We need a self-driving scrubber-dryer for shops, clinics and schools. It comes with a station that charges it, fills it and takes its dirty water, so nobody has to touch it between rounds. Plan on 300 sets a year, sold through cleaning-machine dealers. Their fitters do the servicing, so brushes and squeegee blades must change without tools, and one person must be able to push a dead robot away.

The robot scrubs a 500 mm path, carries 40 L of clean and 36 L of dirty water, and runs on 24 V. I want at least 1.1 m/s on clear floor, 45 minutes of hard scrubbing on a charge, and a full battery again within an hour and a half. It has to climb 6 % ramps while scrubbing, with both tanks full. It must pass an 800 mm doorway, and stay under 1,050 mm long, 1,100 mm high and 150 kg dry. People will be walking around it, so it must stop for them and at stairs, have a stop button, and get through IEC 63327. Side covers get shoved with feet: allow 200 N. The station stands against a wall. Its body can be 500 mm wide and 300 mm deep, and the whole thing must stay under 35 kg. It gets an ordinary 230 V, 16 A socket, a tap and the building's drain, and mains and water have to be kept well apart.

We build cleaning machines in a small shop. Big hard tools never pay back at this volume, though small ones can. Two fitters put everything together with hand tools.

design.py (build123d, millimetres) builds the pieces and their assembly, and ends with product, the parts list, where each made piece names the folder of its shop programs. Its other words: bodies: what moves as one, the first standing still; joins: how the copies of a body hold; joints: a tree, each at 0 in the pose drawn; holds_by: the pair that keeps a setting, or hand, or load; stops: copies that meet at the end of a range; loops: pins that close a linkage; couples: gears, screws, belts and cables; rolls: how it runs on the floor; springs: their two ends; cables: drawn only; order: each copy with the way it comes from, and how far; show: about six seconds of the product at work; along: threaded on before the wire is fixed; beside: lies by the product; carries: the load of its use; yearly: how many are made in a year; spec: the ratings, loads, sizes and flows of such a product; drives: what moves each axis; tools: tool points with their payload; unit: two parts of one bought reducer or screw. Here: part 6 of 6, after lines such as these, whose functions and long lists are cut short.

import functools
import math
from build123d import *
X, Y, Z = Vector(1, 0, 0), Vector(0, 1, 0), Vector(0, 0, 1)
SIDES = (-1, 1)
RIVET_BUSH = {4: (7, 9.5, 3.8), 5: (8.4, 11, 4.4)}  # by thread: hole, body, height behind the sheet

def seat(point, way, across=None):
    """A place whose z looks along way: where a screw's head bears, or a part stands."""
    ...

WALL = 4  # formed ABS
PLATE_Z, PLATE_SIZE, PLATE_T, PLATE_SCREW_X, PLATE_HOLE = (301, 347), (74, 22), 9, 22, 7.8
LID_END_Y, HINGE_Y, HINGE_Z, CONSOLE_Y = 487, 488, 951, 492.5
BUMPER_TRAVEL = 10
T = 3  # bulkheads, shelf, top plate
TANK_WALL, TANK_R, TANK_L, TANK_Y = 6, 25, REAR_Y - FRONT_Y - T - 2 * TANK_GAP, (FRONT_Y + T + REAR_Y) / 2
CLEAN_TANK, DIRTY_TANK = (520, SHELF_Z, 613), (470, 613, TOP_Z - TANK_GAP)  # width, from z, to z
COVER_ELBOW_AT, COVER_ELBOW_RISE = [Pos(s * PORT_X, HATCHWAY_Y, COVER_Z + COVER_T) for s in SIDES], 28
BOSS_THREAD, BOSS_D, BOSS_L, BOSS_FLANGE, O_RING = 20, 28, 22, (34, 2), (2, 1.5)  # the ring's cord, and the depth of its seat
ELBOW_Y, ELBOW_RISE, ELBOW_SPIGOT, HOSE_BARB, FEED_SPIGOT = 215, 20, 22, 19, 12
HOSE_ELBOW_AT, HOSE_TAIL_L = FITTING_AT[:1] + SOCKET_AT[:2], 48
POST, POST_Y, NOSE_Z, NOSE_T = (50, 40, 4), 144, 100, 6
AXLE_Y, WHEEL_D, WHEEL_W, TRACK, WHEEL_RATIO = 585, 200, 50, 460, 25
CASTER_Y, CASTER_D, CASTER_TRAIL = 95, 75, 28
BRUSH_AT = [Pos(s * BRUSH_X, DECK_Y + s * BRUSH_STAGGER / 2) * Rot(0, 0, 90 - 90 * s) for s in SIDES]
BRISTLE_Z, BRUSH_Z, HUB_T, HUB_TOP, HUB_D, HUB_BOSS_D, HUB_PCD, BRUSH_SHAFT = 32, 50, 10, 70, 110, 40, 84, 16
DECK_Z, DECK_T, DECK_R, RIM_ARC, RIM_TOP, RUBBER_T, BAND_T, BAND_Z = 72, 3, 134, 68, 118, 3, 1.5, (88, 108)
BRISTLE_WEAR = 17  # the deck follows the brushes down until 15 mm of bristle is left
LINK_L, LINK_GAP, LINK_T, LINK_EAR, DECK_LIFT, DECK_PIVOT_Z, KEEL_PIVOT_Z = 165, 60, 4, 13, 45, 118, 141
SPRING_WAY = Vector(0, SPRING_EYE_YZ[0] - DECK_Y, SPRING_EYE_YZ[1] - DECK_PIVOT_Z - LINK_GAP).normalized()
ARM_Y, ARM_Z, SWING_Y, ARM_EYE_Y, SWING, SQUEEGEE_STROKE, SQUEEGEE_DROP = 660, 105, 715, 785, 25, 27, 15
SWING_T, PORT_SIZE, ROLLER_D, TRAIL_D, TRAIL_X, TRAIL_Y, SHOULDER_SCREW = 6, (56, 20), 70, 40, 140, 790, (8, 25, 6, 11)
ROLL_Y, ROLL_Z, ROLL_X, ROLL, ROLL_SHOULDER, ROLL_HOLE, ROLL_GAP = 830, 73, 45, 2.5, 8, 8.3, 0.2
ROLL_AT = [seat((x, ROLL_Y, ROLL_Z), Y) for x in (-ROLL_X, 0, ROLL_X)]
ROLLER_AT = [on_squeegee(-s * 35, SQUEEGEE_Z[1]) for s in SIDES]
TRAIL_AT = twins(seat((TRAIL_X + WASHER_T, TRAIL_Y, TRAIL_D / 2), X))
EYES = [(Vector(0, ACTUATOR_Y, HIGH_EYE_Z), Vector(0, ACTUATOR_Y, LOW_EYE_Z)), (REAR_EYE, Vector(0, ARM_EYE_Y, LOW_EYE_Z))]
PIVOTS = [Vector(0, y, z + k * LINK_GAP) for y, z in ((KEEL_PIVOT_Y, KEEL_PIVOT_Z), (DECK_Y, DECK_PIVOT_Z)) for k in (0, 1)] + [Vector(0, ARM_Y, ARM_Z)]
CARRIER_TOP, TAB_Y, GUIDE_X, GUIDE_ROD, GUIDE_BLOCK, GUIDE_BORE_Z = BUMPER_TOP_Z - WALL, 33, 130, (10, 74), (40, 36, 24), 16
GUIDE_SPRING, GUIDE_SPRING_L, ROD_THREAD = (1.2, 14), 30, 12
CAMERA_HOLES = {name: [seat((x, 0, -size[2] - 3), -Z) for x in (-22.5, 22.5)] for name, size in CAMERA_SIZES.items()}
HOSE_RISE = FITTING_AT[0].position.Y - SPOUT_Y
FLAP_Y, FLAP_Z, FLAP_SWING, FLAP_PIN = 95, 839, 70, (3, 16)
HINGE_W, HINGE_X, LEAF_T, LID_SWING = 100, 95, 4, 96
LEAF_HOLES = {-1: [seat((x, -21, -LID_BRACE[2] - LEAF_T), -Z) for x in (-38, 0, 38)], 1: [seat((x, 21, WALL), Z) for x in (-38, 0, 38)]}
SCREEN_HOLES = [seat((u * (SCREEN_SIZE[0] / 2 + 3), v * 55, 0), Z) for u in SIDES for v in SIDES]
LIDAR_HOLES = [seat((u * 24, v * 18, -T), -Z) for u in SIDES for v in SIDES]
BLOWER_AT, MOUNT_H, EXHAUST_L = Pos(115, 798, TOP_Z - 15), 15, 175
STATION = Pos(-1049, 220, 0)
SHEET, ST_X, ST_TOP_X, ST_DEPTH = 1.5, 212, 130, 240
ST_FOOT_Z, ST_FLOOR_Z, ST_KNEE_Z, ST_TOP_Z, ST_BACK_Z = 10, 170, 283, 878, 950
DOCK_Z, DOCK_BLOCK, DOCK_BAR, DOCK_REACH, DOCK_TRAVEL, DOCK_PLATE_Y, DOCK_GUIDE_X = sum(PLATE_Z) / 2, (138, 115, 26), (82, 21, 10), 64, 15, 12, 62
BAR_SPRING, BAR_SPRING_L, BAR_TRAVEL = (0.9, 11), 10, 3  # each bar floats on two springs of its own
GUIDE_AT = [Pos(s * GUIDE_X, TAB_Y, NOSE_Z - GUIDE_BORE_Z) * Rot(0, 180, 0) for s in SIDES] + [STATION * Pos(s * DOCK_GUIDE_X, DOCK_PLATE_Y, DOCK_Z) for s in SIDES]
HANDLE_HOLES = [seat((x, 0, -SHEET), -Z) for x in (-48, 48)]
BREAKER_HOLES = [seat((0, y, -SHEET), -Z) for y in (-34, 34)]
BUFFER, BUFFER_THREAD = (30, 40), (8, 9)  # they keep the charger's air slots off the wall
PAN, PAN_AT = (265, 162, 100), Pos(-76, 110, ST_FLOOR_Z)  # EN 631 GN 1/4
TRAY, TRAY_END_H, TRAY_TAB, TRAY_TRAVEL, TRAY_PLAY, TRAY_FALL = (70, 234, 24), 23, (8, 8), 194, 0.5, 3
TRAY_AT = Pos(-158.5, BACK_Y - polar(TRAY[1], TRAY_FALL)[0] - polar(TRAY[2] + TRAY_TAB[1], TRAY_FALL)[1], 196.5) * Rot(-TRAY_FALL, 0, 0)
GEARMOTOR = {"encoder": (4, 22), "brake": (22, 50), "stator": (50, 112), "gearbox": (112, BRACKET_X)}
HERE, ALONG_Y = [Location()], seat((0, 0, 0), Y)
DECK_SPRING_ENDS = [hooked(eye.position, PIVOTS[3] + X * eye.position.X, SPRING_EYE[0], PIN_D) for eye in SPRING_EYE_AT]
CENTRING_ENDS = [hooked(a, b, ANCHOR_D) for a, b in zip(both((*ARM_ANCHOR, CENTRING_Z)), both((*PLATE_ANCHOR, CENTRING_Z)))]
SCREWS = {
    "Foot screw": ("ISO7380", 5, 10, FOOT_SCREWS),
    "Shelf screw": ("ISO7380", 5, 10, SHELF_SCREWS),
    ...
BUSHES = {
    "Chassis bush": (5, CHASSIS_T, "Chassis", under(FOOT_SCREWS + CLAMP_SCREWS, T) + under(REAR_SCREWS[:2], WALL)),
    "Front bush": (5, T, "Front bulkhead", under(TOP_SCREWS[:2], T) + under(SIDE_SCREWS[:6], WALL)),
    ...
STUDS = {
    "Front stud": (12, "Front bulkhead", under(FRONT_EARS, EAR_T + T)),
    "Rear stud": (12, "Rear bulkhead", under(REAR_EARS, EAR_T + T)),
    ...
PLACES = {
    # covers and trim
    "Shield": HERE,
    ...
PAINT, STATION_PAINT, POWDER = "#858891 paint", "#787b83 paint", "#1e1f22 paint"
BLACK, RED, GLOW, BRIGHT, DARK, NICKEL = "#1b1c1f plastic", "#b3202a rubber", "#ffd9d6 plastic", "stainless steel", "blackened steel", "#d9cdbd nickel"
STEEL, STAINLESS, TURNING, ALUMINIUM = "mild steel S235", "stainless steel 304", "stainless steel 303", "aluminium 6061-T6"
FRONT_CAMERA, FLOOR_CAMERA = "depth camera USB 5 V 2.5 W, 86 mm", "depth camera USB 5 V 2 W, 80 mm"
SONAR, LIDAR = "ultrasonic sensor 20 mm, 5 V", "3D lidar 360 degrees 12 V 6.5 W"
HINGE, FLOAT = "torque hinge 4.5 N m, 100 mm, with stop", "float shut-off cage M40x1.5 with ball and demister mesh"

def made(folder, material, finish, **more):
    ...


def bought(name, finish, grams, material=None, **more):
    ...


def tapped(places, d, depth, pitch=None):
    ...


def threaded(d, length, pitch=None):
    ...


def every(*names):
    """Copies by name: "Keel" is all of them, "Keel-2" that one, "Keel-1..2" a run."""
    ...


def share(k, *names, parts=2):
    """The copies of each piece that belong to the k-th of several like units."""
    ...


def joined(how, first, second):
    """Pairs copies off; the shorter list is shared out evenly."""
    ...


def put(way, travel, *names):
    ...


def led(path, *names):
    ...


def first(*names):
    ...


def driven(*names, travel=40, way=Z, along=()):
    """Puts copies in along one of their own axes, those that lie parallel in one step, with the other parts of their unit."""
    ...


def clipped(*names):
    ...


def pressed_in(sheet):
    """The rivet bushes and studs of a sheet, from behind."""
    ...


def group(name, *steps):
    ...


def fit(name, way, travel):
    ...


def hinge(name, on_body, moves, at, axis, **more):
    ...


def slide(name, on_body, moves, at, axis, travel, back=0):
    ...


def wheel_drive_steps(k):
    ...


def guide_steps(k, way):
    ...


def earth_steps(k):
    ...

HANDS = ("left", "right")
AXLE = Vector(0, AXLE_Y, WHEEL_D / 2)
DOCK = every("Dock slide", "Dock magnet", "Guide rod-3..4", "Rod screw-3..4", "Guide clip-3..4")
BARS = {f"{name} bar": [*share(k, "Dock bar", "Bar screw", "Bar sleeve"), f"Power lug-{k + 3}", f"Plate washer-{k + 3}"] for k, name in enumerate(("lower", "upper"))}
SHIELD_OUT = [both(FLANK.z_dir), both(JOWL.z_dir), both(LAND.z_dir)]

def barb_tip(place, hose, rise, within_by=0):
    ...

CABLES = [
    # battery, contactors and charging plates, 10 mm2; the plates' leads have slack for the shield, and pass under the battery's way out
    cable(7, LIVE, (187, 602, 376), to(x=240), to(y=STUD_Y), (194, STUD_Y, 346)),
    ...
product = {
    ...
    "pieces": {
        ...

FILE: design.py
        "Cable bushing": bought("snap-in cable bushing for a 44 mm hole", "black rubber", 6, "rubber EPDM"),
        "Standoff": {"bought": "STANDOFF M3x12"},
        "Front camera": bought(FRONT_CAMERA, "#c9ccd2 paint", 60, threads=tapped([p * Pos(0, 0, -3) for p in CAMERA_HOLES["front"]], 3, 5)),
        "Front camera glass": bought(FRONT_CAMERA, "#14161c plastic", 4),
        "Floor camera": bought(FLOOR_CAMERA, "#c9ccd2 paint", 60, threads=tapped([p * Pos(0, 0, -3) for p in CAMERA_HOLES["floor"]], 3, 5)),
        "Floor camera glass": bought(FLOOR_CAMERA, "#14161c plastic", 4),
        "Sonar": bought(SONAR, "#b9bdc6 plastic", 9),
        "Sonar face": bought(SONAR, BLACK, 1),
        "Dock eye": bought("infrared beacon receiver 8 mm, 5 V", BLACK, 3),
        "Long lamp": bought("red LED strip 24 V 3 W, 300 mm", "white plastic", 6),
        "Short lamp": bought("red LED strip 24 V 0.6 W, 56 mm", "white plastic", 2),
        "Lidar": bought(LIDAR, "#6d7078 paint", 225, threads=tapped([p * Pos(0, 0, -T) for p in LIDAR_HOLES], 3, 7)),
        "Lidar dome": bought(LIDAR, "#10284f plastic", 40),
        "Scanner": bought("2D lidar 12 V 2 W, 25 m", "#4a4e58 plastic", 160),
        "Drop sensor": bought("laser drop sensor 24 V 0.5 W, PNP, on while it sees the floor", "#8c1a28 plastic", 20),
        "Bumper switch": bought("inductive switch 24 V 0.2 A, 8 mm range, PNP break contact", BLACK, 18),
        "Screen": bought("touch screen 10.1 inch 12 V 8 W", "#14161c plastic", 750, threads=tapped([p * Pos(0, 0, -WALL) for p in SCREEN_HOLES], 4, 9)),
        "Stop button": bought("emergency stop button 22 mm, two break contacts 24 V 3 A", "#c81e1e plastic", 55, threads=threaded(22, 16, 1.5)),
        "Power button": bought("latching power switch 22 mm, 24 V 10 A", BRIGHT, 40, threads=threaded(22, 16, 1.5)),
        "Release knob": bought("locking pull knob M22x1.5 with two Bowden cables, for the brakes", "#e0c040 plastic", 320, threads=threaded(22, 16, 1.5)),
        "Charging socket": bought("charging socket 22 mm 30 V 15 A, with fuse and cap", BLACK, 35, threads=threaded(22, 16, 1.5)),
        "Button nut": bought("lock nut M22x1.5", BLACK, 3, "PA6", threads=tapped([Pos(0, 0, 6)], 22, 6, 1.5)),
        "Push bar": bought("bridge handle 300 mm, screwed from the front", BLACK, 210, "PA6-GF30"),
        "Hinge": bought(HINGE, DARK, 102, threads=tapped([p * Pos(0, 0, -WALL) for p in LEAF_HOLES[1][1:2]], 4, LEAF_T)),
        "Hinge leaf": bought(HINGE, DARK, 95),
        "Flap pin": {"bought": "ISO2338 3x16"},
        "Plate sleeve": bought("brass spacer 8x5.3x9", "brass", 2, "brass C360"),
        "Bar sleeve": bought("brass spacer 8x5.3x13", "brass", 3, "brass C360"),
        "Power lug": bought("angled tube lug M5 for 10 mm2", "tin", 9, "copper"),
        "Plate washer": bought("washer DIN 7349 M5", "zinc steel", 2, STEEL),
        # nuts
        "Bracket nut": bought("weld nut DIN 929 M8", POWDER, 6, STEEL, threads=tapped([Pos(0, 0, 6.5)], 8, 6.5)),
        "Unit nut": {"bought": "ISO10511 M4"},
        "Clevis nut": {"bought": "ISO10511 M4"},
        "Mast nut": {"bought": "ISO10511 M4"},
        # station
        "Station front": made("station_front", "steel DC01", STATION_PAINT),
        "Station left": made("station_left", "steel DC01", STATION_PAINT),
        "Station right": made("station_right", "steel DC01", STATION_PAINT),
        "Plinth": made("plinth", "steel DC01", STATION_PAINT),
        "Station floor": made("station_floor", "steel DC01", STATION_PAINT),
        "Station back": made("station_back", "steel DC01", STATION_PAINT),
        "Partition": made("partition", "steel DC01", STATION_PAINT),
        "Spout": made("spout", "steel DC01", STATION_PAINT),
        "Hood lip": made("hood_lip", "steel DC01", STATION_PAINT),
        "Hood": made("hood", "steel DC01", STATION_PAINT),
        "Foot plate": made("foot_plate", STEEL, STATION_PAINT),
        "Dock bracket": made("dock_bracket", STEEL, STATION_PAINT),
        "Cleat": made("cleat", STEEL, STATION_PAINT),
        "Fill pipe": made("fill_pipe", STAINLESS, BRIGHT),
        "Reflector": made("reflector", "acrylic", "#f2f5fa plastic"),
        "Marker": made("marker", "acrylic", "#d5d8de plastic"),
        "Dock block": made("dock_block", "ABS V0", BLACK),
        "Dock slide": made("dock_slide", "ABS V0", BLACK),
        "Dock bar": made("dock_bar", "copper", NICKEL),
        "Bar spring": made("bar_spring", STAINLESS, BRIGHT),
        "Tray": made("tray", STAINLESS, POWDER),
        "Tray end": made("tray_end", STAINLESS, POWDER),
        "Tray sleeve": made("tray_sleeve", "PA12", BLACK),
        "Waste elbow": bought("bulkhead hose elbow M20x1.5, 12 mm", BLACK, 18, "PP", threads=threaded(BOSS_THREAD, 20, 1.5)),
        "Waste nut": bought("lock nut M20x1.5", BLACK, 3, "PA6", threads=tapped([Pos(0, 0, 6)], BOSS_THREAD, 6, 1.5)),
        "Handle": bought("bridge handle 96 mm, M5", BLACK, 40, "PA6-GF30", threads=tapped([p * Pos(0, 0, -SHEET) for p in HANDLE_HOLES], 5, 11)),
        "Breaker": bought("residual-current breaker 230 V 16 A under a splash flap", "#e8eaee plastic", 210, threads=tapped([p * Pos(0, 0, -SHEET) for p in BREAKER_HOLES], 4, 9)),
        "Water inlet": bought("inlet elbow M16x1.5 with in-line filter", "chrome", 190, "brass CW617N", threads=threaded(16, 18, 1.5)),
        "Gland": bought("cable gland M16x1.5 with cord grip", "#c9ccd2 plastic", 9, "PA6", threads=threaded(16, 8, 1.5)),
        "Mains plug": bought("earthed mains plug 230 V 16 A", BLACK, 45),
        "Station lamp": bought("signal lamp 16 mm 24 V 0.5 W", "#e8eaee plastic", 10, threads=threaded(16, 12, 1.5)),
        "Panel nut": bought("lock nut M16x1.5", "brass", 7, "brass C360", threads=tapped([Pos(0, 0, 5)], 16, 5, 1.5)),
        "Foot": bought("levelling foot 38 mm M8", BLACK, 32, threads=[{**t, "from": [0, 0, ST_FOOT_Z], "to": [0, 0, 40]} for t in threaded(8, 30)]),
        "Dock bushing": bought("snap-in cable bushing with membrane for an 18 mm hole", "black rubber", 2, "rubber EPDM"),
        "Partition bushing": bought("snap-in cable bushing with membrane for a 44 mm hole", "black rubber", 8, "rubber EPDM"),
        "Partition strip": bought("self-adhesive EPDM foam strip 12x8", "black rubber", 5, "foam"),
        "Wall buffer": bought("rubber buffer 30x40 with M8 thread inside", "black rubber", 45, threads=tapped([seat((0, 0, 0), -Z)], *BUFFER_THREAD)),
        "Earth stud": {"bought": "STUD M4x12"},
        "Earth washer": bought("serrated lock washer DIN 6798 A 4.3", "zinc steel", 0.2, "spring steel"),
        "Earth lug": bought("ring lug M4 for 2.5 mm2", "tin", 1, "copper"),
        "Earth nut": {"bought": "ISO4032 M4"},
        "Foot nut": {"bought": "ISO4032 M8"},
        "Station nut": {"bought": "ISO10511 M4"},
        "Waste pan": bought("stainless pan GN 1/4, 100 deep", DARK, 430, STAINLESS),
        "Charger": bought("battery charger 230 V to 29.2 V 50 A, 1500 W, enclosed, with guarded fan and remote on/off", "aluminium", 4300),
        "Station supply": bought("enclosed power supply 230 V to 24 V 100 W", "aluminium", 340),
        "Station board": made("station_board", "FR4", "green"),
        "Dock switch": bought("Hall switch 24 V 0.2 A, either pole, on at 5 mT, off at 3 mT, PNP", BLACK, 18),
        "Dock magnet": {"bought": "MAGNET 6x2"},
        "Pan sensor": bought("ultrasonic level switch M16x1.5, 24 V, PNP", BLACK, 25, threads=threaded(16, 14, 1.5)),
        "Tray switch": bought("inductive switch 6.5 mm, 24 V, 2 mm range, PNP", BRIGHT, 8),
        "Tray detent": bought("press-in spring ball plunger 8 mm with collar, 30 N", BRIGHT, 3, STAINLESS),
        "Beacon": bought("infrared beacon 20x6, 24 V 0.3 W, with radio aerial", "#14161c plastic", 2),
        "Fill valve": bought("solenoid valve 24 V 8 W, 8 bar, regulated to 6 L/min, with flow meter", BLACK, 300),
        "Drain pump": bought("self-priming drain pump 24 V 60 W, 20 L/min", BLACK, 850),
        **{name: {"bought": f"{kind} {'' if kind == 'TAPPING' else 'M'}{d}x{length}"} for name, (kind, d, length, _) in SCREWS.items()},
        **{name: bought(f"rivet bush M{d} for {t} mm sheet", "zinc steel", d / 2, STEEL, threads=tapped(HERE, d, t + RIVET_BUSH[d][2])) for name, (d, t, *_) in BUSHES.items()},
        **{name: {"bought": f"STUD M4x{length}"} for name, (length, *_) in STUDS.items()},
    },
    "bodies": {
        "frame": ["Chassis-1"],
        **{f"{hand} wheel": share(k, "Axle", "Inner spacer", "Bearing inner", "Shaft circlip", "Gear output", "Wheel core", "Tyre", "Wheel screw") for k, hand in enumerate(HANDS)},
        **{f"{hand} rotor": share(k, "Rotor") for k, hand in enumerate(HANDS)},
        "caster fork": every("Caster fork"),
        "caster wheel": every("Caster wheel"),
        "lower link": every("Link-1", "Pivot bush-1..2", "Pivot bush-5..6"),
        "upper link": every("Link-2", "Pivot bush-3..4", "Pivot bush-7..8"),
        "deck": every("Deck", "Rim", "Tower base", "Tower cheek", "Splash skirt", "Skirt band", "Band screw", "Brush motor", "Motor screw", "Nozzle", "Nozzle nut", "Pivot pin-3..4", "Pivot clip-5..8",
                      "Low clevis-1", "Clevis screw-1..2", "Clevis pin-2", "Clevis clip-3..4"),
        **{f"{hand} brush": share(k, "Brush shaft", "Brush hub", "Drive pin", "Magnet", "Hub washer", "Hub screw", "Brush", "Brush plate") for k, hand in enumerate(HANDS)},
        "deck actuator": ["Actuator-1"],
        "deck ram": ["Actuator rod-1"],
        "lift arm": every("Lift arm", "Swing tube", "Swing peg", "Peg stay", "Swing bush", "Pivot bush-9..10", "Spring anchor-1..2", "Low clevis-2", "Clevis screw-3..4", "Clevis pin-4", "Clevis clip-7..8"),
        "swing plate": every("Swing plate", "Swing pin", "Swing clip", "Spring anchor-3..4", "Roll screw", "Roll washer"),
        "squeegee": every("Squeegee carrier", "Trail washer", "Trail nut", "Squeegee", "Front blade", "Rear blade", "Front band", "Rear band",
                          "Blade screw", "Suction port", "Port screw", "Squeegee knob", "Shoulder screw"),
        **{f"{hand} end roller": share(k, "End roller") for k, hand in enumerate(HANDS)},
        **{f"{hand} trail wheel": share(k, "Trail wheel") for k, hand in enumerate(HANDS)},
        "squeegee actuator": ["Actuator-2"],
        "squeegee ram": ["Actuator rod-2"],
        "impeller": every("Impeller"),
        "lid": every("Lid", "Lid brace", "Hinge leaf", "Lid screw"),
        "flap": every("Flap", "Flap pin-1..2"),
        "bumper": every("Bumper", "Carrier", "Carrier bush", "Bumper screw", "Guide rod-1..2", "Rod screw-1..2", "Guide clip-1..2", "Drop sensor-1", "Drop screw-1..2"),
        "dock": DOCK,
        **BARS,
        "tray": every("Tray", "Tray end"),
    },
    "joins": [
        # MIG fillets on the chassis and the station, TIG on stainless, with 309L filler where the fill pipe meets mild steel
        *joined("weld", "Keel", "Chassis"), *[[tie, keel, "weld"] for tie in every("Keel tie") for keel in every("Keel")], *joined("weld", "Battery rail", "Chassis"), *joined("weld", "Bracket nut", "Drive bracket"),
        *joined("weld", "Rib", "Chassis"), *joined("weld", "Battery stop", "Chassis"), ["Nose post-1", "Chassis-1", "weld"], ["Nose plate-1", "Nose post-1", "weld"],
        *joined("weld", "Rim", "Deck"), *joined("weld", "Tower base", "Deck"), *joined("weld", "Tower cheek", "Deck"), ["Swing tube-1", "Lift arm-1", "weld"],
        *joined("weld", "Swing peg", "Lift arm"), *joined("weld", "Peg stay", "Swing tube"), *joined("weld", "Peg stay", "Swing peg"), *joined("weld", "Swing pin", "Swing plate"), *joined("weld", "Tray end", "Tray"),
        *[[f"{a}-1", f"{b}-1", "weld"] for a, b in (
            ("Station left", "Station front"), ("Station right", "Station front"), ("Station floor", "Station front"), ("Station floor", "Station left"), ("Station floor", "Station right"),
            ("Plinth", "Station floor"), ("Foot plate", "Plinth"), ("Spout", "Station front"), ("Hood lip", "Spout"), ("Fill pipe", "Spout"),
            ("Partition", "Station left"), ("Partition", "Station right"), ("Fill pipe", "Partition"))],
        *joined("weld", "Cleat", "Station front"), *joined("weld", "Cleat-1", "Station left"), *joined("weld", "Cleat-2", "Station right"),
        # Polyethylene fittings are spin-welded into the tanks, the two elbows with hot gas
        *[j for name in ("Tank boss-1..3", "Vent elbow", "Feed nipple") for j in joined("weld", name, "Clean tank")],
        *[j for name in ("Tank boss-4", "Drain elbow", "Tank insert") for j in joined("weld", name, "Dirty tank")],
        # Acrylic adhesive; gasket, pads, lamps, reflector, marker and the partition's strip come self-adhesive
        *[j for name in ("Left pod", "Right pod", "Left liner", "Right liner", "Hatch", "Long light", "Short light") for j in joined("glue", name, "Shield")],
        *joined("glue", "Long lamp", "Long light"), *joined("glue", "Short lamp", "Short light"), *joined("glue", "Bezel face", "Bezel"),
        *joined("glue", "Sonar-1..2", "Left pod"), *joined("glue", "Sonar-3..4", "Right pod"), *joined("glue", "Sonar-5..6", "Chassis"), *joined("glue", "Dock eye", "Upper plate"),
        *joined("glue", "Shoulder strip", "Shield"), *joined("glue", "Tank gasket", "Tank cover"), *joined("glue", "Magnet", "Brush hub"), *joined("glue", "Flap pin-1..2", "Flap"),
        *joined("glue", "Reflector", "Plinth"), *joined("glue", "Marker", "Station front"), *joined("glue", "Flap pin-3..4", "Funnel"), *joined("glue", "Clamp pad", "Battery clamp"), *joined("glue", "Dock magnet", "Dock slide"),
        *joined("glue", "Shield box", "Shield"), *joined("glue", "Beacon", "Marker"), *joined("glue", "Tray switch", "Tray sleeve"), *joined("glue", "Baffle", "Tank cover"), *joined("glue", "Lid brace", "Lid"), *joined("glue", "Partition strip", "Partition"),
        *joined("glue", "Tank pad-1..4", "Shelf"), *joined("glue", "Tank pad-5..10", "Top plate"), *joined("glue", "Tank pad-11..14", "Front bulkhead"), *joined("glue", "Tank pad-15..18", "Rear bulkhead"),
        *joined("magnet", "Magnet", "Brush plate"), *joined("rests", "Waste pan", "Station floor"),
        *joined("press", "Bearing inner", "Axle"), *joined("press", "Bracket dowel", "Drive bracket"),
        # Push fits: a circlip holds the outer rings, and a key carries the gearbox's torque
        *joined("press", "Bearing outer", "Housing"), *joined("press", "Gear output", "Axle"),
        # The bushes' shanks are riveted over in a countersink
        *[j for name, sizes in (BUSHES | STUDS).items() for j in joined("press", name, sizes[-2])],
        # Grooved pins, flanged bushes and self-clinching parts: their ridges and undercuts hold them and are not drawn
        *joined("press", "Shaft seal", "Housing"), *joined("press", "Drive pin", "Brush hub"),
        *joined("press", "Pivot bush-1..4", "Link"), *joined("press", "Pivot bush-5..8", "Link"), *joined("press", "Pivot bush-9..10", "Lift arm"), *joined("press", "Swing bush", "Swing tube"),
        *joined("press", "Spring anchor-1..2", "Lift arm"), *joined("press", "Spring anchor-3..4", "Swing plate"),
        *joined("press", "Standoff-1..4", "Front bulkhead"), *joined("press", "Standoff-5..8", "Rear bulkhead"),
        *joined("press", "Standoff-9..12", "Partition"), *joined("press", "Tray detent", "Tray sleeve"), *joined("press", "Earth stud-1", "Partition"), *joined("press", "Earth stud-2", "Station back"),
        *joined("snap", "Cable bushing-1..2", "Front bulkhead"), *joined("snap", "Cable bushing-3..4", "Rear bulkhead"), *joined("snap", "Cable bushing-5", "Chassis"),
        *joined("snap", "Dock bushing", "Partition"), *joined("snap", "Partition bushing", "Partition"), *joined("snap", "Cable bushing-6", "Station floor"), *joined("snap", "Dump valve", "Hose holder"),
        *joined("snap", "Bore circlip", "Housing"), *joined("snap", "Shaft circlip", "Axle"),
        # Every machine screw without a lock nut is set with medium thread locker, which is not listed
    ],
    "joints": [
        *[hinge(f"{hand} wheel", "frame", f"{hand} wheel", AXLE + X * s * TRACK / 2, X) for s, hand in zip(SIDES, HANDS)],
        *[hinge(f"{hand} rotor", "frame", f"{hand} rotor", AXLE + X * s * sum(GEARMOTOR["stator"]) / 2, X) for s, hand in zip(SIDES, HANDS)],
        hinge("caster swivel", "frame", "caster fork", (0, CASTER_Y, NOSE_Z - 10), Z),
        hinge("caster wheel", "caster fork", "caster wheel", PLACES["Caster wheel"][0].position, X),
        hinge("deck actuator", "frame", "deck actuator", EYES[0][0], X),
        slide("deck lift", "deck actuator", "deck ram", EYES[0][1], Z, DECK_LIFT, BRISTLE_WEAR),
        hinge("lower link", "frame", "lower link", PIVOTS[0], X),
        hinge("upper link", "frame", "upper link", PIVOTS[1], X),
        hinge("deck pivot", "lower link", "deck", PIVOTS[2], X),
        *[hinge(f"{hand} brush", "deck", f"{hand} brush", place.position + Z * HUB_TOP, -s * Z) for s, hand, place in zip(SIDES, HANDS, BRUSH_AT)],
        hinge("squeegee actuator", "frame", "squeegee actuator", EYES[1][0], X),
        slide("squeegee lift", "squeegee actuator", "squeegee ram", EYES[1][1], (EYES[1][0] - EYES[1][1]).normalized(), SQUEEGEE_STROKE, SQUEEGEE_DROP),
        hinge("lift arm", "frame", "lift arm", PIVOTS[4], X),
        hinge("squeegee swing", "lift arm", "swing plate", (0, SWING_Y, DECK_Z), Z, range=[-SWING, SWING]),
        hinge("squeegee roll", "swing plate", "squeegee", ROLL_AT[1].position + Y * SWING_T / 2, Y, range=[-ROLL, ROLL], holds_by="load", after={"squeegee lift": SQUEEGEE_STROKE}),
        *[hinge(f"{hand} end roller", "squeegee", f"{hand} end roller", place.position + Z * 12, Z) for hand, place in zip(HANDS, ROLLER_AT)],
        *[hinge(f"{hand} trail wheel", "squeegee", f"{hand} trail wheel", (place * Pos(0, 0, 12)).position, X) for hand, place in zip(HANDS, TRAIL_AT)],
        hinge("blower", "frame", "impeller", BLOWER_AT.position - Z * 75, Z),
        hinge("lid", "frame", "lid", (0, HINGE_Y, HINGE_Z), -X, range=[0, LID_SWING], holds_by=["Hinge-1", "Hinge leaf-1"]),
        hinge("fill flap", "frame", "flap", (0, FLAP_Y, FLAP_Z), X, range=[0, FLAP_SWING], holds_by="load"),
        # Bumper and contacts also yaw by up to 2 degrees in their slotted guides
        slide("bumper", "frame", "bumper", (0, TAB_Y, NOSE_Z - GUIDE_BORE_Z), Y, BUMPER_TRAVEL),
        slide("dock contacts", "frame", "dock", (STATION * Pos(0, DOCK_PLATE_Y, DOCK_Z)).position, Y, DOCK_TRAVEL),
        *[slide(bar, "dock", bar, (STATION * Pos(0, BAR_SPRING_L - DOCK_REACH, z)).position, Y, BAR_TRAVEL) for bar, z in zip(BARS, PLATE_Z)],
        {**slide("drain tray", "frame", "tray", (STATION * TRAY_AT * Pos(0, 15, TRAY[2] / 2)).position, -Plane(TRAY_AT).y_dir, TRAY_TRAVEL), "holds_by": ["Tray detent-1", "Tray-1"]},
    ],
    "loops": [
        {"between": ["upper link", "deck"], "at": PIVOTS[3], "axis": X},
        {"between": ["deck ram", "deck"], "at": EYES[0][1], "axis": X},
        {"between": ["squeegee ram", "lift arm"], "at": EYES[1][1], "axis": X},
    ],
    "couples": [{"follows": f"{hand} rotor", "drive": f"{hand} wheel", "ratio": WHEEL_RATIO, "between": share(k, "Rotor", "Gear output"), "unit": True} for k, hand in enumerate(HANDS)],
    "stops": [
        {"joint": "lid", "at": 0, "between": ["Lid-1", "Right panel-1"]}, {"joint": "lid", "at": LID_SWING, "between": ["Lid-1", "Console-1"]},
        {"joint": "fill flap", "at": 0, "between": ["Flap-1", "Funnel-1"]}, {"joint": "fill flap", "at": FLAP_SWING, "between": ["Flap-1", "Flap pin-3"]},
        *[{"joint": "squeegee swing", "at": s * SWING, "between": ["Swing plate-1", "Swing peg-1"]} for s in SIDES],
        *[{"joint": "squeegee roll", "at": s * ROLL, "between": ["Squeegee carrier-1", "Roll screw-1"]} for s in SIDES],
        {"joint": "bumper", "at": 0, "between": ["Guide clip-1", "Guide block-1"]}, {"joint": "bumper", "at": BUMPER_TRAVEL, "between": ["Carrier-1", "Nose plate-1"]},
        {"joint": "dock contacts", "at": 0, "between": ["Guide clip-3", "Guide block-3"]}, {"joint": "dock contacts", "at": DOCK_TRAVEL, "between": ["Dock slide-1", "Dock bracket-1"]},
        *[{"joint": bar, "at": at, "between": [copies[k], "Dock slide-1"]} for bar, copies in BARS.items() for at, k in ((0, -1), (BAR_TRAVEL, 0))],
        {"joint": "drain tray", "at": 0, "between": ["Tray-1", "Station back-1"]}, {"joint": "drain tray", "at": TRAY_TRAVEL, "between": ["Tray-1", "Tray sleeve-1"]},
    ],

    "springs": [
        *[{"copy": f"Guide spring-{k + 1}", "from": ["bumper" if k < 2 else "dock", p.position], "to": ["frame", (p * Pos(0, GUIDE_SPRING_L, 0)).position]} for k, p in enumerate(GUIDE_AT)],
        *[{"copy": f"Bar spring-{k + 1}", "from": [list(BARS)[k // 2], p.position], "to": ["dock", p.position + Y * BAR_SPRING_L]} for k, p in enumerate(PLACES["Bar spring"])],
        *[{"copy": f"Deck spring-{k + 1}", "from": ["frame", a], "to": ["deck", b]} for k, (a, b) in enumerate(DECK_SPRING_ENDS)],
        *[{"copy": f"Centring spring-{k + 1}", "from": ["lift arm", a], "to": ["swing plate", b]} for k, (a, b) in enumerate(CENTRING_ENDS)],
    ],
    "drives": [
        *[{"joint": f"{hand} wheel", "by": share(k, "Stator", "Rotor"), "rated": 14, "peak": 35, "speed": 720, "brake": True} for k, hand in enumerate(HANDS)],
        *[{"joint": f"{hand} brush", "by": share(k, "Brush motor", "Brush shaft"), "rated": 6, "peak": 14, "speed": 1200} for k, hand in enumerate(HANDS)],
        *[{"joint": joint, "by": share(k, "Actuator", "Actuator rod"), "rated": 750, "peak": 900, "speed": 10, "brake": True} for k, joint in enumerate(("deck lift", "squeegee lift"))],
        {"joint": "blower", "by": ["Blower-1", "Impeller-1"], "rated": 0.17, "peak": 0.4, "speed": 96000},
    ],
    "tools": [{"on": "Clean tank-1", "at": (0, TANK_Y, sum(CLEAN_TANK[1:]) / 2), "payload_kg": 40}],
    "carries": [{"on": ["Clean tank-1"], "newtons": 400}, {"on": ["Dirty tank-1"], "newtons": 360}],
    "rolls": {"along": [0, -1, 0], "wheels": [["left wheel", "Tyre-1"], ["right wheel", "Tyre-2"], ["caster wheel", "Caster wheel-1"]]},
    # The station is a unit of its own, anchored to the floor, and the robot drives away from it; all that is fixed to these pieces stays with them
    "beside": every("Foot", "Foot plate", "Plinth", "Station floor", "Station front", "Station left", "Station right", "Spout", "Hood lip", "Fill pipe", "Partition", "Cleat", "Reflector", "Marker", "Beacon"),
    # Rails: 24 V 35 A, battery (80 A fuse) > 50 A main fuse > 10 mm2 > power board's M5 terminals > relays of blower and brushes, and 10 A > power switch > converter,
    #        2 A > stop button and coils, 6 A > control board, where lamps and 24 V sensors have a 0.5 A fuse each.
    #        24 V 42 A, battery > drive contactor > traction driver.
    #        12 V 10 A, converter > computer > lidar, scanner and screen. 5 V: the computer's USB for the cameras, the control board's regulator for its sensors.
    #        29.2 V 50 A, station charger > bars > plates > charge contactor > battery; the plates are sensed through 10 k on the power board. 15 A, fused charging socket > battery, for one that has run flat.
    #        230 V 16 A, plug > breaker > charger and 24 V 4 A supply > station board, with earth wires to cabinet and back panel.
    # Stop button: one contact feeds the coils of the drive contactor, of the blower and brush relays, and of the relay that feeds lifts, pump and valves; the other is the traction driver's enable.
    # Wheel motors (2 x 21 A peak), their brakes and encoders: traction driver, a lead each; it takes its orders by CAN and the brakes drop without power. The knob at the tail frees them for pushing.
    # Brush motors (2 x 6.3 A, 15 A fuses) and blower (17 A, 25 A fuse): relays on the power board, whose coils the control board switches through the link cable.
    #        The brush motors and their leads are wired alike; the left one's socket has its poles crossed, so that both brushes sweep inward at the front.
    # Actuators (2 A): bridges on the control board, which reads their potentiometers. Pump, valves and lamps: its low-side switches. Sonars, drop sensors, bumper and level switches, dock eye: its inputs;
    # at a bumper or drop signal it lets the drive contactor fall, and so does its watchdog.
    # Speeds: 1.26 m/s (a stop takes 590 mm) only while floor camera and scanner see a metre of clear floor; 0.8 m/s (340 mm) down a ramp; never over 1 m/s2 sideways in turns; 0.3 m/s (30 mm) on the drop sensors alone; 0.1 m/s (7 mm) near obstacles, backward and into the dock.
    # Station: its board switches charger, fill valve, drain pump, beacon and lamp. The dock eye homes on the beacon. The bars stay dead, and no water runs, until the dock switch is made;
    #        the robot closes its charge contactor once it reads the charger's voltage on its plates, and opens its drain valve only while the tray switch is made and the pan's level is low.
    # Water: tap > fill valve > pipe > funnel > clean tank. Its upper float trips at 32 L, the flow meter counts the rest, and the vent hose takes any excess to the floor.
    #        Clean tank > pump > feed valve > brushes. Squeegee > strainer > dirty tank > drain valve > tray > pan > drain pump > elbow for the building's hose.
    #        By hand: the dump hose at the tail empties the dirty tank, the cock under the chassis the clean one. The blower's wet air leaves by its hose under the chassis.
    # Each lead is one cable with all its cores, hoses are listed as cables, and their clips, ties and edge strips are left off
    "cables": CABLES,
    "order": [
        # chassis
        *first("Chassis"), *put(-Z, 30, "Keel"), *put(-Z, 70, "Keel tie"), *put(-Z, 30, "Nose post"), *put(-Z, 30, "Nose plate"), *put(Z, 30, "Rib", "Battery stop", "Battery rail"),
        *pressed_in("Chassis"), *put(Z, 15, "Cable bushing-5"), *put(Z, 30, "Tail box"), *driven("Unit screw-5..6"),
        *driven("Release knob", "Charging socket", "Drain cock", travel=50), *driven("Button nut-3..4", "Cock nut", way=-Z, travel=34), *[step for k in (5, 6) for step in put(Y, 30, f"Sonar-{k}", f"Sonar face-{k}")],
        *put(-Z, 20, "Drop sensor-6..7"), *driven("Drop screw-11..14"),
        *[step for k in (0, 1) for step in group(f"{HANDS[k]} eye", first(f"Spring eye-{k + 1}"), driven(f"Eye nut-{k + 1}", way=-Z, travel=50))],
        *fit("left eye", -SPRING_WAY, 45), *fit("right eye", -SPRING_WAY, 45),
        *wheel_drive_steps(0), *wheel_drive_steps(1), *driven("Bracket screw"),
        *put(-Z, 30, "Caster plate", "Caster fork", "Caster wheel"), *driven("Caster screw"),
        # brush deck
        *group("lower link", first("Link-1"), driven("Pivot bush-1..2", "Pivot bush-5..6", travel=10)),
        *group("upper link", first("Link-2"), driven("Pivot bush-3..4", "Pivot bush-7..8", travel=10)),
        *[step for k in (0, 1) for step in group(f"{HANDS[k]} hub", first(*share(k, "Brush hub")), put(-Z, 20, *share(k, "Drive pin", "Magnet")))],
        *group("deck", first("Deck"), put(Z, 20, "Rim", "Tower base"), put(Z, 20, "Tower cheek"), put(Z, 60, "Low clevis-1"), driven("Clevis screw-1..2"), driven("Nozzle"), put(-Z, 12, "Nozzle nut"),
               fit("lower link", Y, 60), put(X, 140, "Pivot pin-3"), fit("upper link", Y, 60), put(X, 140, "Pivot pin-4"), clipped("Pivot clip-5..8"), driven("Deck spring", travel=170, way=-Z),
               *[put(Z, 40, *share(k, "Brush motor", "Brush shaft")) for k in (0, 1)], driven("Motor screw"), fit("left hub", -Z, 30), fit("right hub", -Z, 30),
               put(-Z, 20, "Hub washer"), driven("Hub screw"), driven("Splash skirt", way=X), driven("Skirt band", way=X), driven("Band screw", travel=15)),
        *fit("deck", -Z, 260), *put(X, 140, "Pivot pin-1..2"), *clipped("Pivot clip-1..4"), *driven("Eye nut-3..4", travel=35),
        *[step for k in (0, 1) for step in put(-Z, 30, *share(k, "Brush", "Brush plate"))],
        # squeegee
        *group("squeegee", first("Squeegee"), put(-Y, 30, "Front blade"), put(-Y, 30, "Front band"), put(Y, 30, "Rear blade"), put(Y, 30, "Rear band"), driven("Blade screw"),
               put(Z, 20, "Suction port"), driven("Port screw"), put(Z, 20, "End roller"), driven("Shoulder screw-1..2")),
        *group("carrier", first("Squeegee carrier"), driven("Trail washer"), driven("Trail wheel"), driven("Shoulder screw-3..4"), driven("Trail nut", travel=12)),
        *group("swing plate", first("Swing plate"), put(Z, 20, "Swing pin", "Spring anchor-3..4"), fit("carrier", Y, 30), put(Y, 20, "Roll washer"), driven("Roll screw")),
        *group("lift arm", first("Lift arm"), put(Z, 50, "Swing tube", "Swing peg"), put(-Z, 20, "Peg stay"), driven("Swing bush", "Pivot bush-9..10", travel=12), put(-Z, 20, "Spring anchor-1..2"),
               put(Z, 30, "Low clevis-2"), driven("Clevis screw-3..4"), fit("swing plate", -Z, 60), clipped("Swing clip"),
               driven("Centring spring", travel=60, way=X), fit("squeegee", Y, 150), driven("Squeegee knob")),
        *fit("lift arm", -Z, 60), *put(X, 134, "Pivot pin-5"), *clipped("Pivot clip-9..10"),
        # battery, frame and tanks
        *[step for k, hand in enumerate(HANDS) for step in group(f"{hand} clamp", first(*share(k, "Battery clamp")), put(-Z, 10, *share(k, "Clamp pad")))],
        *put(Z, 30, "Battery", "Feed pump", "Feed valve"), *fit("left clamp", Z, 190), *fit("right clamp", Z, 190), *driven("Clamp screw", "Unit screw-1..4"),
        *group("front bulkhead", first("Front bulkhead"), pressed_in("Front bulkhead"), put(Y, 15, "Standoff-1..4", "Cable bushing-1..2", "Tank pad-11..14")),
        *group("rear bulkhead", first("Rear bulkhead"), pressed_in("Rear bulkhead"), put(-Y, 15, "Standoff-5..8", "Cable bushing-3..4", "Tank pad-15..18")),
        *fit("front bulkhead", Z, 50), *fit("rear bulkhead", Z, 30), *put(Z, 600, "Foot screw-1..4"), *led([20 * Z, 200 * Y + 30 * Z], "Foot screw-5..8"),
        *group("shelf", first("Shelf"), pressed_in("Shelf"), driven("Tank pad-1..4"), put(-Z, 20, "High clevis-1"), driven("Clevis nut-1..2"), put(-Z, 40, "Actuator-1", "Actuator rod-1"), put(X, 45, "Clevis pin-1"), clipped("Clevis clip-1..2")),
        *fit("shelf", Z, 700), *driven("Shelf screw"), *put(X, 85, "Clevis pin-2"), *clipped("Clevis clip-3..4"),
        *put(Y, 20, "High clevis-2"), *driven("Clevis nut-3..4"), *led([40 * Y, 750 * Z], "Actuator-2", "Actuator rod-2"), *put(X, 45, "Clevis pin-3"), *put(X, 36, "Clevis pin-4"), *clipped("Clevis clip-5..8"),
        *group("clean tank", first("Clean tank"), driven("Tank boss-1..3", "Vent elbow", "Feed nipple")), *fit("clean tank", Z, 400),
        *group("dirty tank", first("Dirty tank"), driven("Tank boss-4", "Drain elbow", "Tank insert")), *fit("dirty tank", Z, 220),
        *driven("Boss ring-1..3", "Boss ring-5..7", travel=20), *driven("Fill elbow", "Level switch-1..2", "Hose tail", travel=90),
        *group("mast", first("Mast"), put(Z, 20, "Lidar", "Lidar dome"), driven("Lidar screw")),
        *group("blower", first("Blower", "Impeller"), put(Z, 20, "Blower mount")),
        *group("top plate", first("Top plate"), pressed_in("Top plate"), driven("Tank pad-5..10"), fit("blower", -Z, 70), driven("Mount screw"), fit("mast", Z, 20), put(Z, 20, "Hinge post"), driven("Mast nut")),
        *fit("top plate", Z, 200), *driven("Top screw"), *driven("Boss ring-4", travel=20), *driven("Level switch-3", travel=90),
        # electrics
        *led([15 * Y, 48 * Z, 200 * Y], "Traction driver", "Contactor"), *driven("Computer", "Drain valve", "Control board", "Converter", "Main fuse", "Power board", travel=200), *driven("Board screw-1..8", travel=200),
        *driven("Board cover", travel=200), *driven("Unit nut", travel=200),
        *put(-Y, 60, "Scanner"), *driven("Scanner screw", travel=15),
        *group("funnel", first("Funnel"), put(Z, 60, "Flap"), driven("Flap pin")),
        *fit("funnel", Z, 90), *put(Z, 20, "Fascia"), *driven("Funnel screw", "Fascia screw"), *led([8 * Z, -30 * Y], "Sill screw"),
        *group("tank cover", first("Tank cover"), put(-Z, 20, "Tank gasket", "Baffle"), put(Z, 10, "Cover ring"), put(Z, 30, "Cover elbow"), put(-Z, 20, "Strainer"), put(-Z, 20, "Float cage", "Float ball")),
        *fit("tank cover", Z, 130), *driven("Cover knob"),
        # bumper
        *guide_steps(1, -Z), *put(-Z, 20, "Drop sensor-2..5", "Bumper switch"), *driven("Drop screw-3..10", "Switch screw-1..4"),
        *group("bumper", first("Carrier"), pressed_in("Carrier"), put(-Z, 20, "Drop sensor-1"), driven("Drop screw-1..2"), put(Y, 20, "Guide rod-1..2"), driven("Rod screw-1..2"), put(Y, 90, "Guide spring-1..2"),
               put(Z, 60, "Bumper"), driven("Bumper screw")),
        *fit("bumper", -Y, 200), *clipped("Guide clip-1..2"),
        *driven("Skirt hanger", way=X), *driven("Hanger screw"), *put(Z, 90, "Left skirt", "Right skirt"), *driven("Skirt screw"),
        # covers
        *group("bezel", first("Bezel"), driven("Bezel face"), *[driven(f"{name} camera", along=[f"{name} camera glass"]) for name in ("Front", "Floor")], driven("Camera screw")),
        *group("shield", first("Shield"), fit("bezel", -Y, 40), driven("Bezel screw"), put(Y, 30, "Hatch"), put(-Y, 60, "Left pod", "Right pod", "Left liner", "Right liner"),
               *[put(-Y, 30, f"Sonar-{k}", f"Sonar face-{k}") for k in (1, 2, 3, 4)],
               put(SHIELD_OUT[0][0], 15, "Long light-1"), put(SHIELD_OUT[0][1], 15, "Long light-2"), put(-Y, 15, "Short light"), driven("Long lamp", "Short lamp", travel=10),
               driven("Shield box"), put(Y, 20, "Insulator"), put(-Y, 20, "Lower plate", "Upper plate"), put(-Y, 25, "Dock eye"), put(Y, 15, "Plate sleeve"), put(Y, 10, "Plate washer-1..2", "Power lug-1..2"), driven("Plate screw")),
        *fit("shield", -Y, 200), *put(SHIELD_OUT[2][0], 15, "Shoulder strip-1"), *put(SHIELD_OUT[2][1], 15, "Shoulder strip-2"), *driven("Shield screw", "Strip screw"),
        *put(-X, 80, "Left panel"), *put(X, 80, "Right panel"), *driven("Side screw"),
        *group("rear cover", first("Rear cover"), put(Y, 20, "Hose holder"), driven("Holder screw")), *fit("rear cover", Y, 160), *put(Y, 30, "Push bar", "Dump valve"), *driven("Rear screw", "Push bar screw", travel=70),
        *group("lid", first("Lid"), put(-Z, 170, "Lid brace")),
        *group("top", first("Console"), driven("Screen", way=-Z), driven("Screen screw"), driven("Stop button", "Power button", travel=50), driven("Button nut-1..2", way=-Z),
               *[put(-Z, 20, f"Hinge-{k}", f"Hinge leaf-{k}") for k in (1, 2)], driven("Hinge screw"), fit("lid", Z, 30), driven("Lid screw")),
        *fit("top", Z, 220), *driven("Console screw", "Post screw"),
        # station
        *group("tray", first("Tray"), put(-Y, 10, "Tray end")),
        *group("tray sleeve", first("Tray sleeve"), driven("Tray detent", travel=15, way=-Z), driven("Tray switch")),
        *group("station front", first("Station front"), put(-Y, 20, "Spout"), put(-Y, 10, "Hood lip"), put(Y, 170, "Fill pipe")),
        # Bushings, earth lug and foam strip are listed with the partition, but go on after welding and coating, through the open back
        *group("partition", first("Partition"), pressed_in("Partition"), put(-Y, 15, "Standoff-9..12"), earth_steps(1), driven("Dock bushing", "Partition bushing", travel=15), put(Z, 15, "Partition strip")),
        *group("dock slide", first("Dock slide"), put(Y, 10, "Dock magnet"), put(-Y, 20, "Bar spring"), put(-Y, 20, "Dock bar"), put(Y, 80, "Bar sleeve"), put(Y, 80, "Plate washer-3..4", "Power lug-3..4"),
               driven("Bar screw", travel=80), put(Y, 20, "Guide rod-3..4"), driven("Rod screw-3..4"), put(Y, 90, "Guide spring-3..4")),
        *group("dock bracket", first("Dock bracket"), pressed_in("Dock bracket"), guide_steps(3, Z), put(Z, 20, "Dock switch"), driven("Switch screw-5..6"), driven("Pan sensor"), driven("Panel nut-4", way=-Z)),
        *group("station", first("Station floor"), pressed_in("Station floor"), put(-Z, 20, "Plinth"), put(-Z, 30, "Foot plate"), put(Z, 20, "Station left", "Station right"),
               put(-Y, 120, "Cleat"), fit("partition", -Y, 250), fit("station front", -Y, 260), put(-Y, 30, "Dock block", "Reflector", "Marker"), put(-Y, 15, "Beacon"), driven("Dock screw", travel=260),
               fit("dock slide", Y, 330), fit("dock bracket", Y, 240), driven("Stand screw", travel=310), clipped("Guide clip-3..4"),
               put(Z, 90, "Hood"), driven("Hood screw", "Arm screw", travel=20), driven("Handle", "Breaker", "Water inlet", "Gland", "Station lamp"), driven("Handle screw", "Breaker screw"), driven("Panel nut-1..3", way=-Z),
               put(Y, 200, "Charger", "Station board"), driven("Board screw-9..12", travel=200), led([12 * Z, 120 * Y], "Station supply"), led([-12 * Z, 140 * Y], "Fill valve"),
               led([(PAN[2] + 2) * Z, 260 * Y], "Waste pan"), led([12 * Z, 150 * Y], "Drain pump"), driven("Station nut", travel=15),
               [{"put": ["@tray sleeve"], "path": [3 * Z, 260 * Y]}], driven("Sleeve screw", travel=180), put(Z, 15, "Cable bushing-6"), fit("tray", Plane(TRAY_AT).y_dir, 245), put(-Z, 20, "Foot nut"), led([-50 * X, 100 * Y], "Waste elbow"), driven("Waste nut", way=-Z), put(-Z, 40, "Foot"),
               group("back", first("Station back"), earth_steps(2), driven("Wall buffer"), driven("Buffer screw")), fit("back", Y, 120), driven("Back screw")),
        *fit("station", -X, 100), *put(Y, 80, "Mains plug"),
    ],
    "show": [
        {"move": {"deck lift": DECK_LIFT, "squeegee lift": SQUEEGEE_STROKE, "lid": 80}, "seconds": 1.2},
        {"move": {"deck lift": 0, "squeegee lift": 0, "lid": 0}, "seconds": 1.2},
        {"light": True, "seconds": 0.3},
        {"move": {"roll": 450, "left brush": 1440, "right brush": 1440, "blower": 3600, "squeegee swing": 15}, "seconds": 2, "steady": True},
        {"move": {"roll": 800, "left brush": 2520, "right brush": 2520, "blower": 6300, "squeegee swing": -15}, "seconds": 1.5, "steady": True},
    ],
    # 133 kg for the robot, and an estimated 27 kg for the station
    "spec": {
        "grams": 160000, "volts": 24, "watts": 1200,
        "flows": [
            {"of": "water", "bar": 0.02, "in": barb_tip(HOSE_ELBOW_AT[0], HOSE_BARB, HOSE_RISE, 2), "out": barb_tip(HOSE_ELBOW_AT[2], HOSE_BARB, HOSE_RISE, 2), "bore": 8},
            {"of": "air", "bar": 0.15, "in": barb_tip(COVER_ELBOW_AT[0], 32, COVER_ELBOW_RISE, 2), "out": barb_tip(COVER_ELBOW_AT[1], 32, COVER_ELBOW_RISE, 2), "bore": 3},
        ],
    },
}
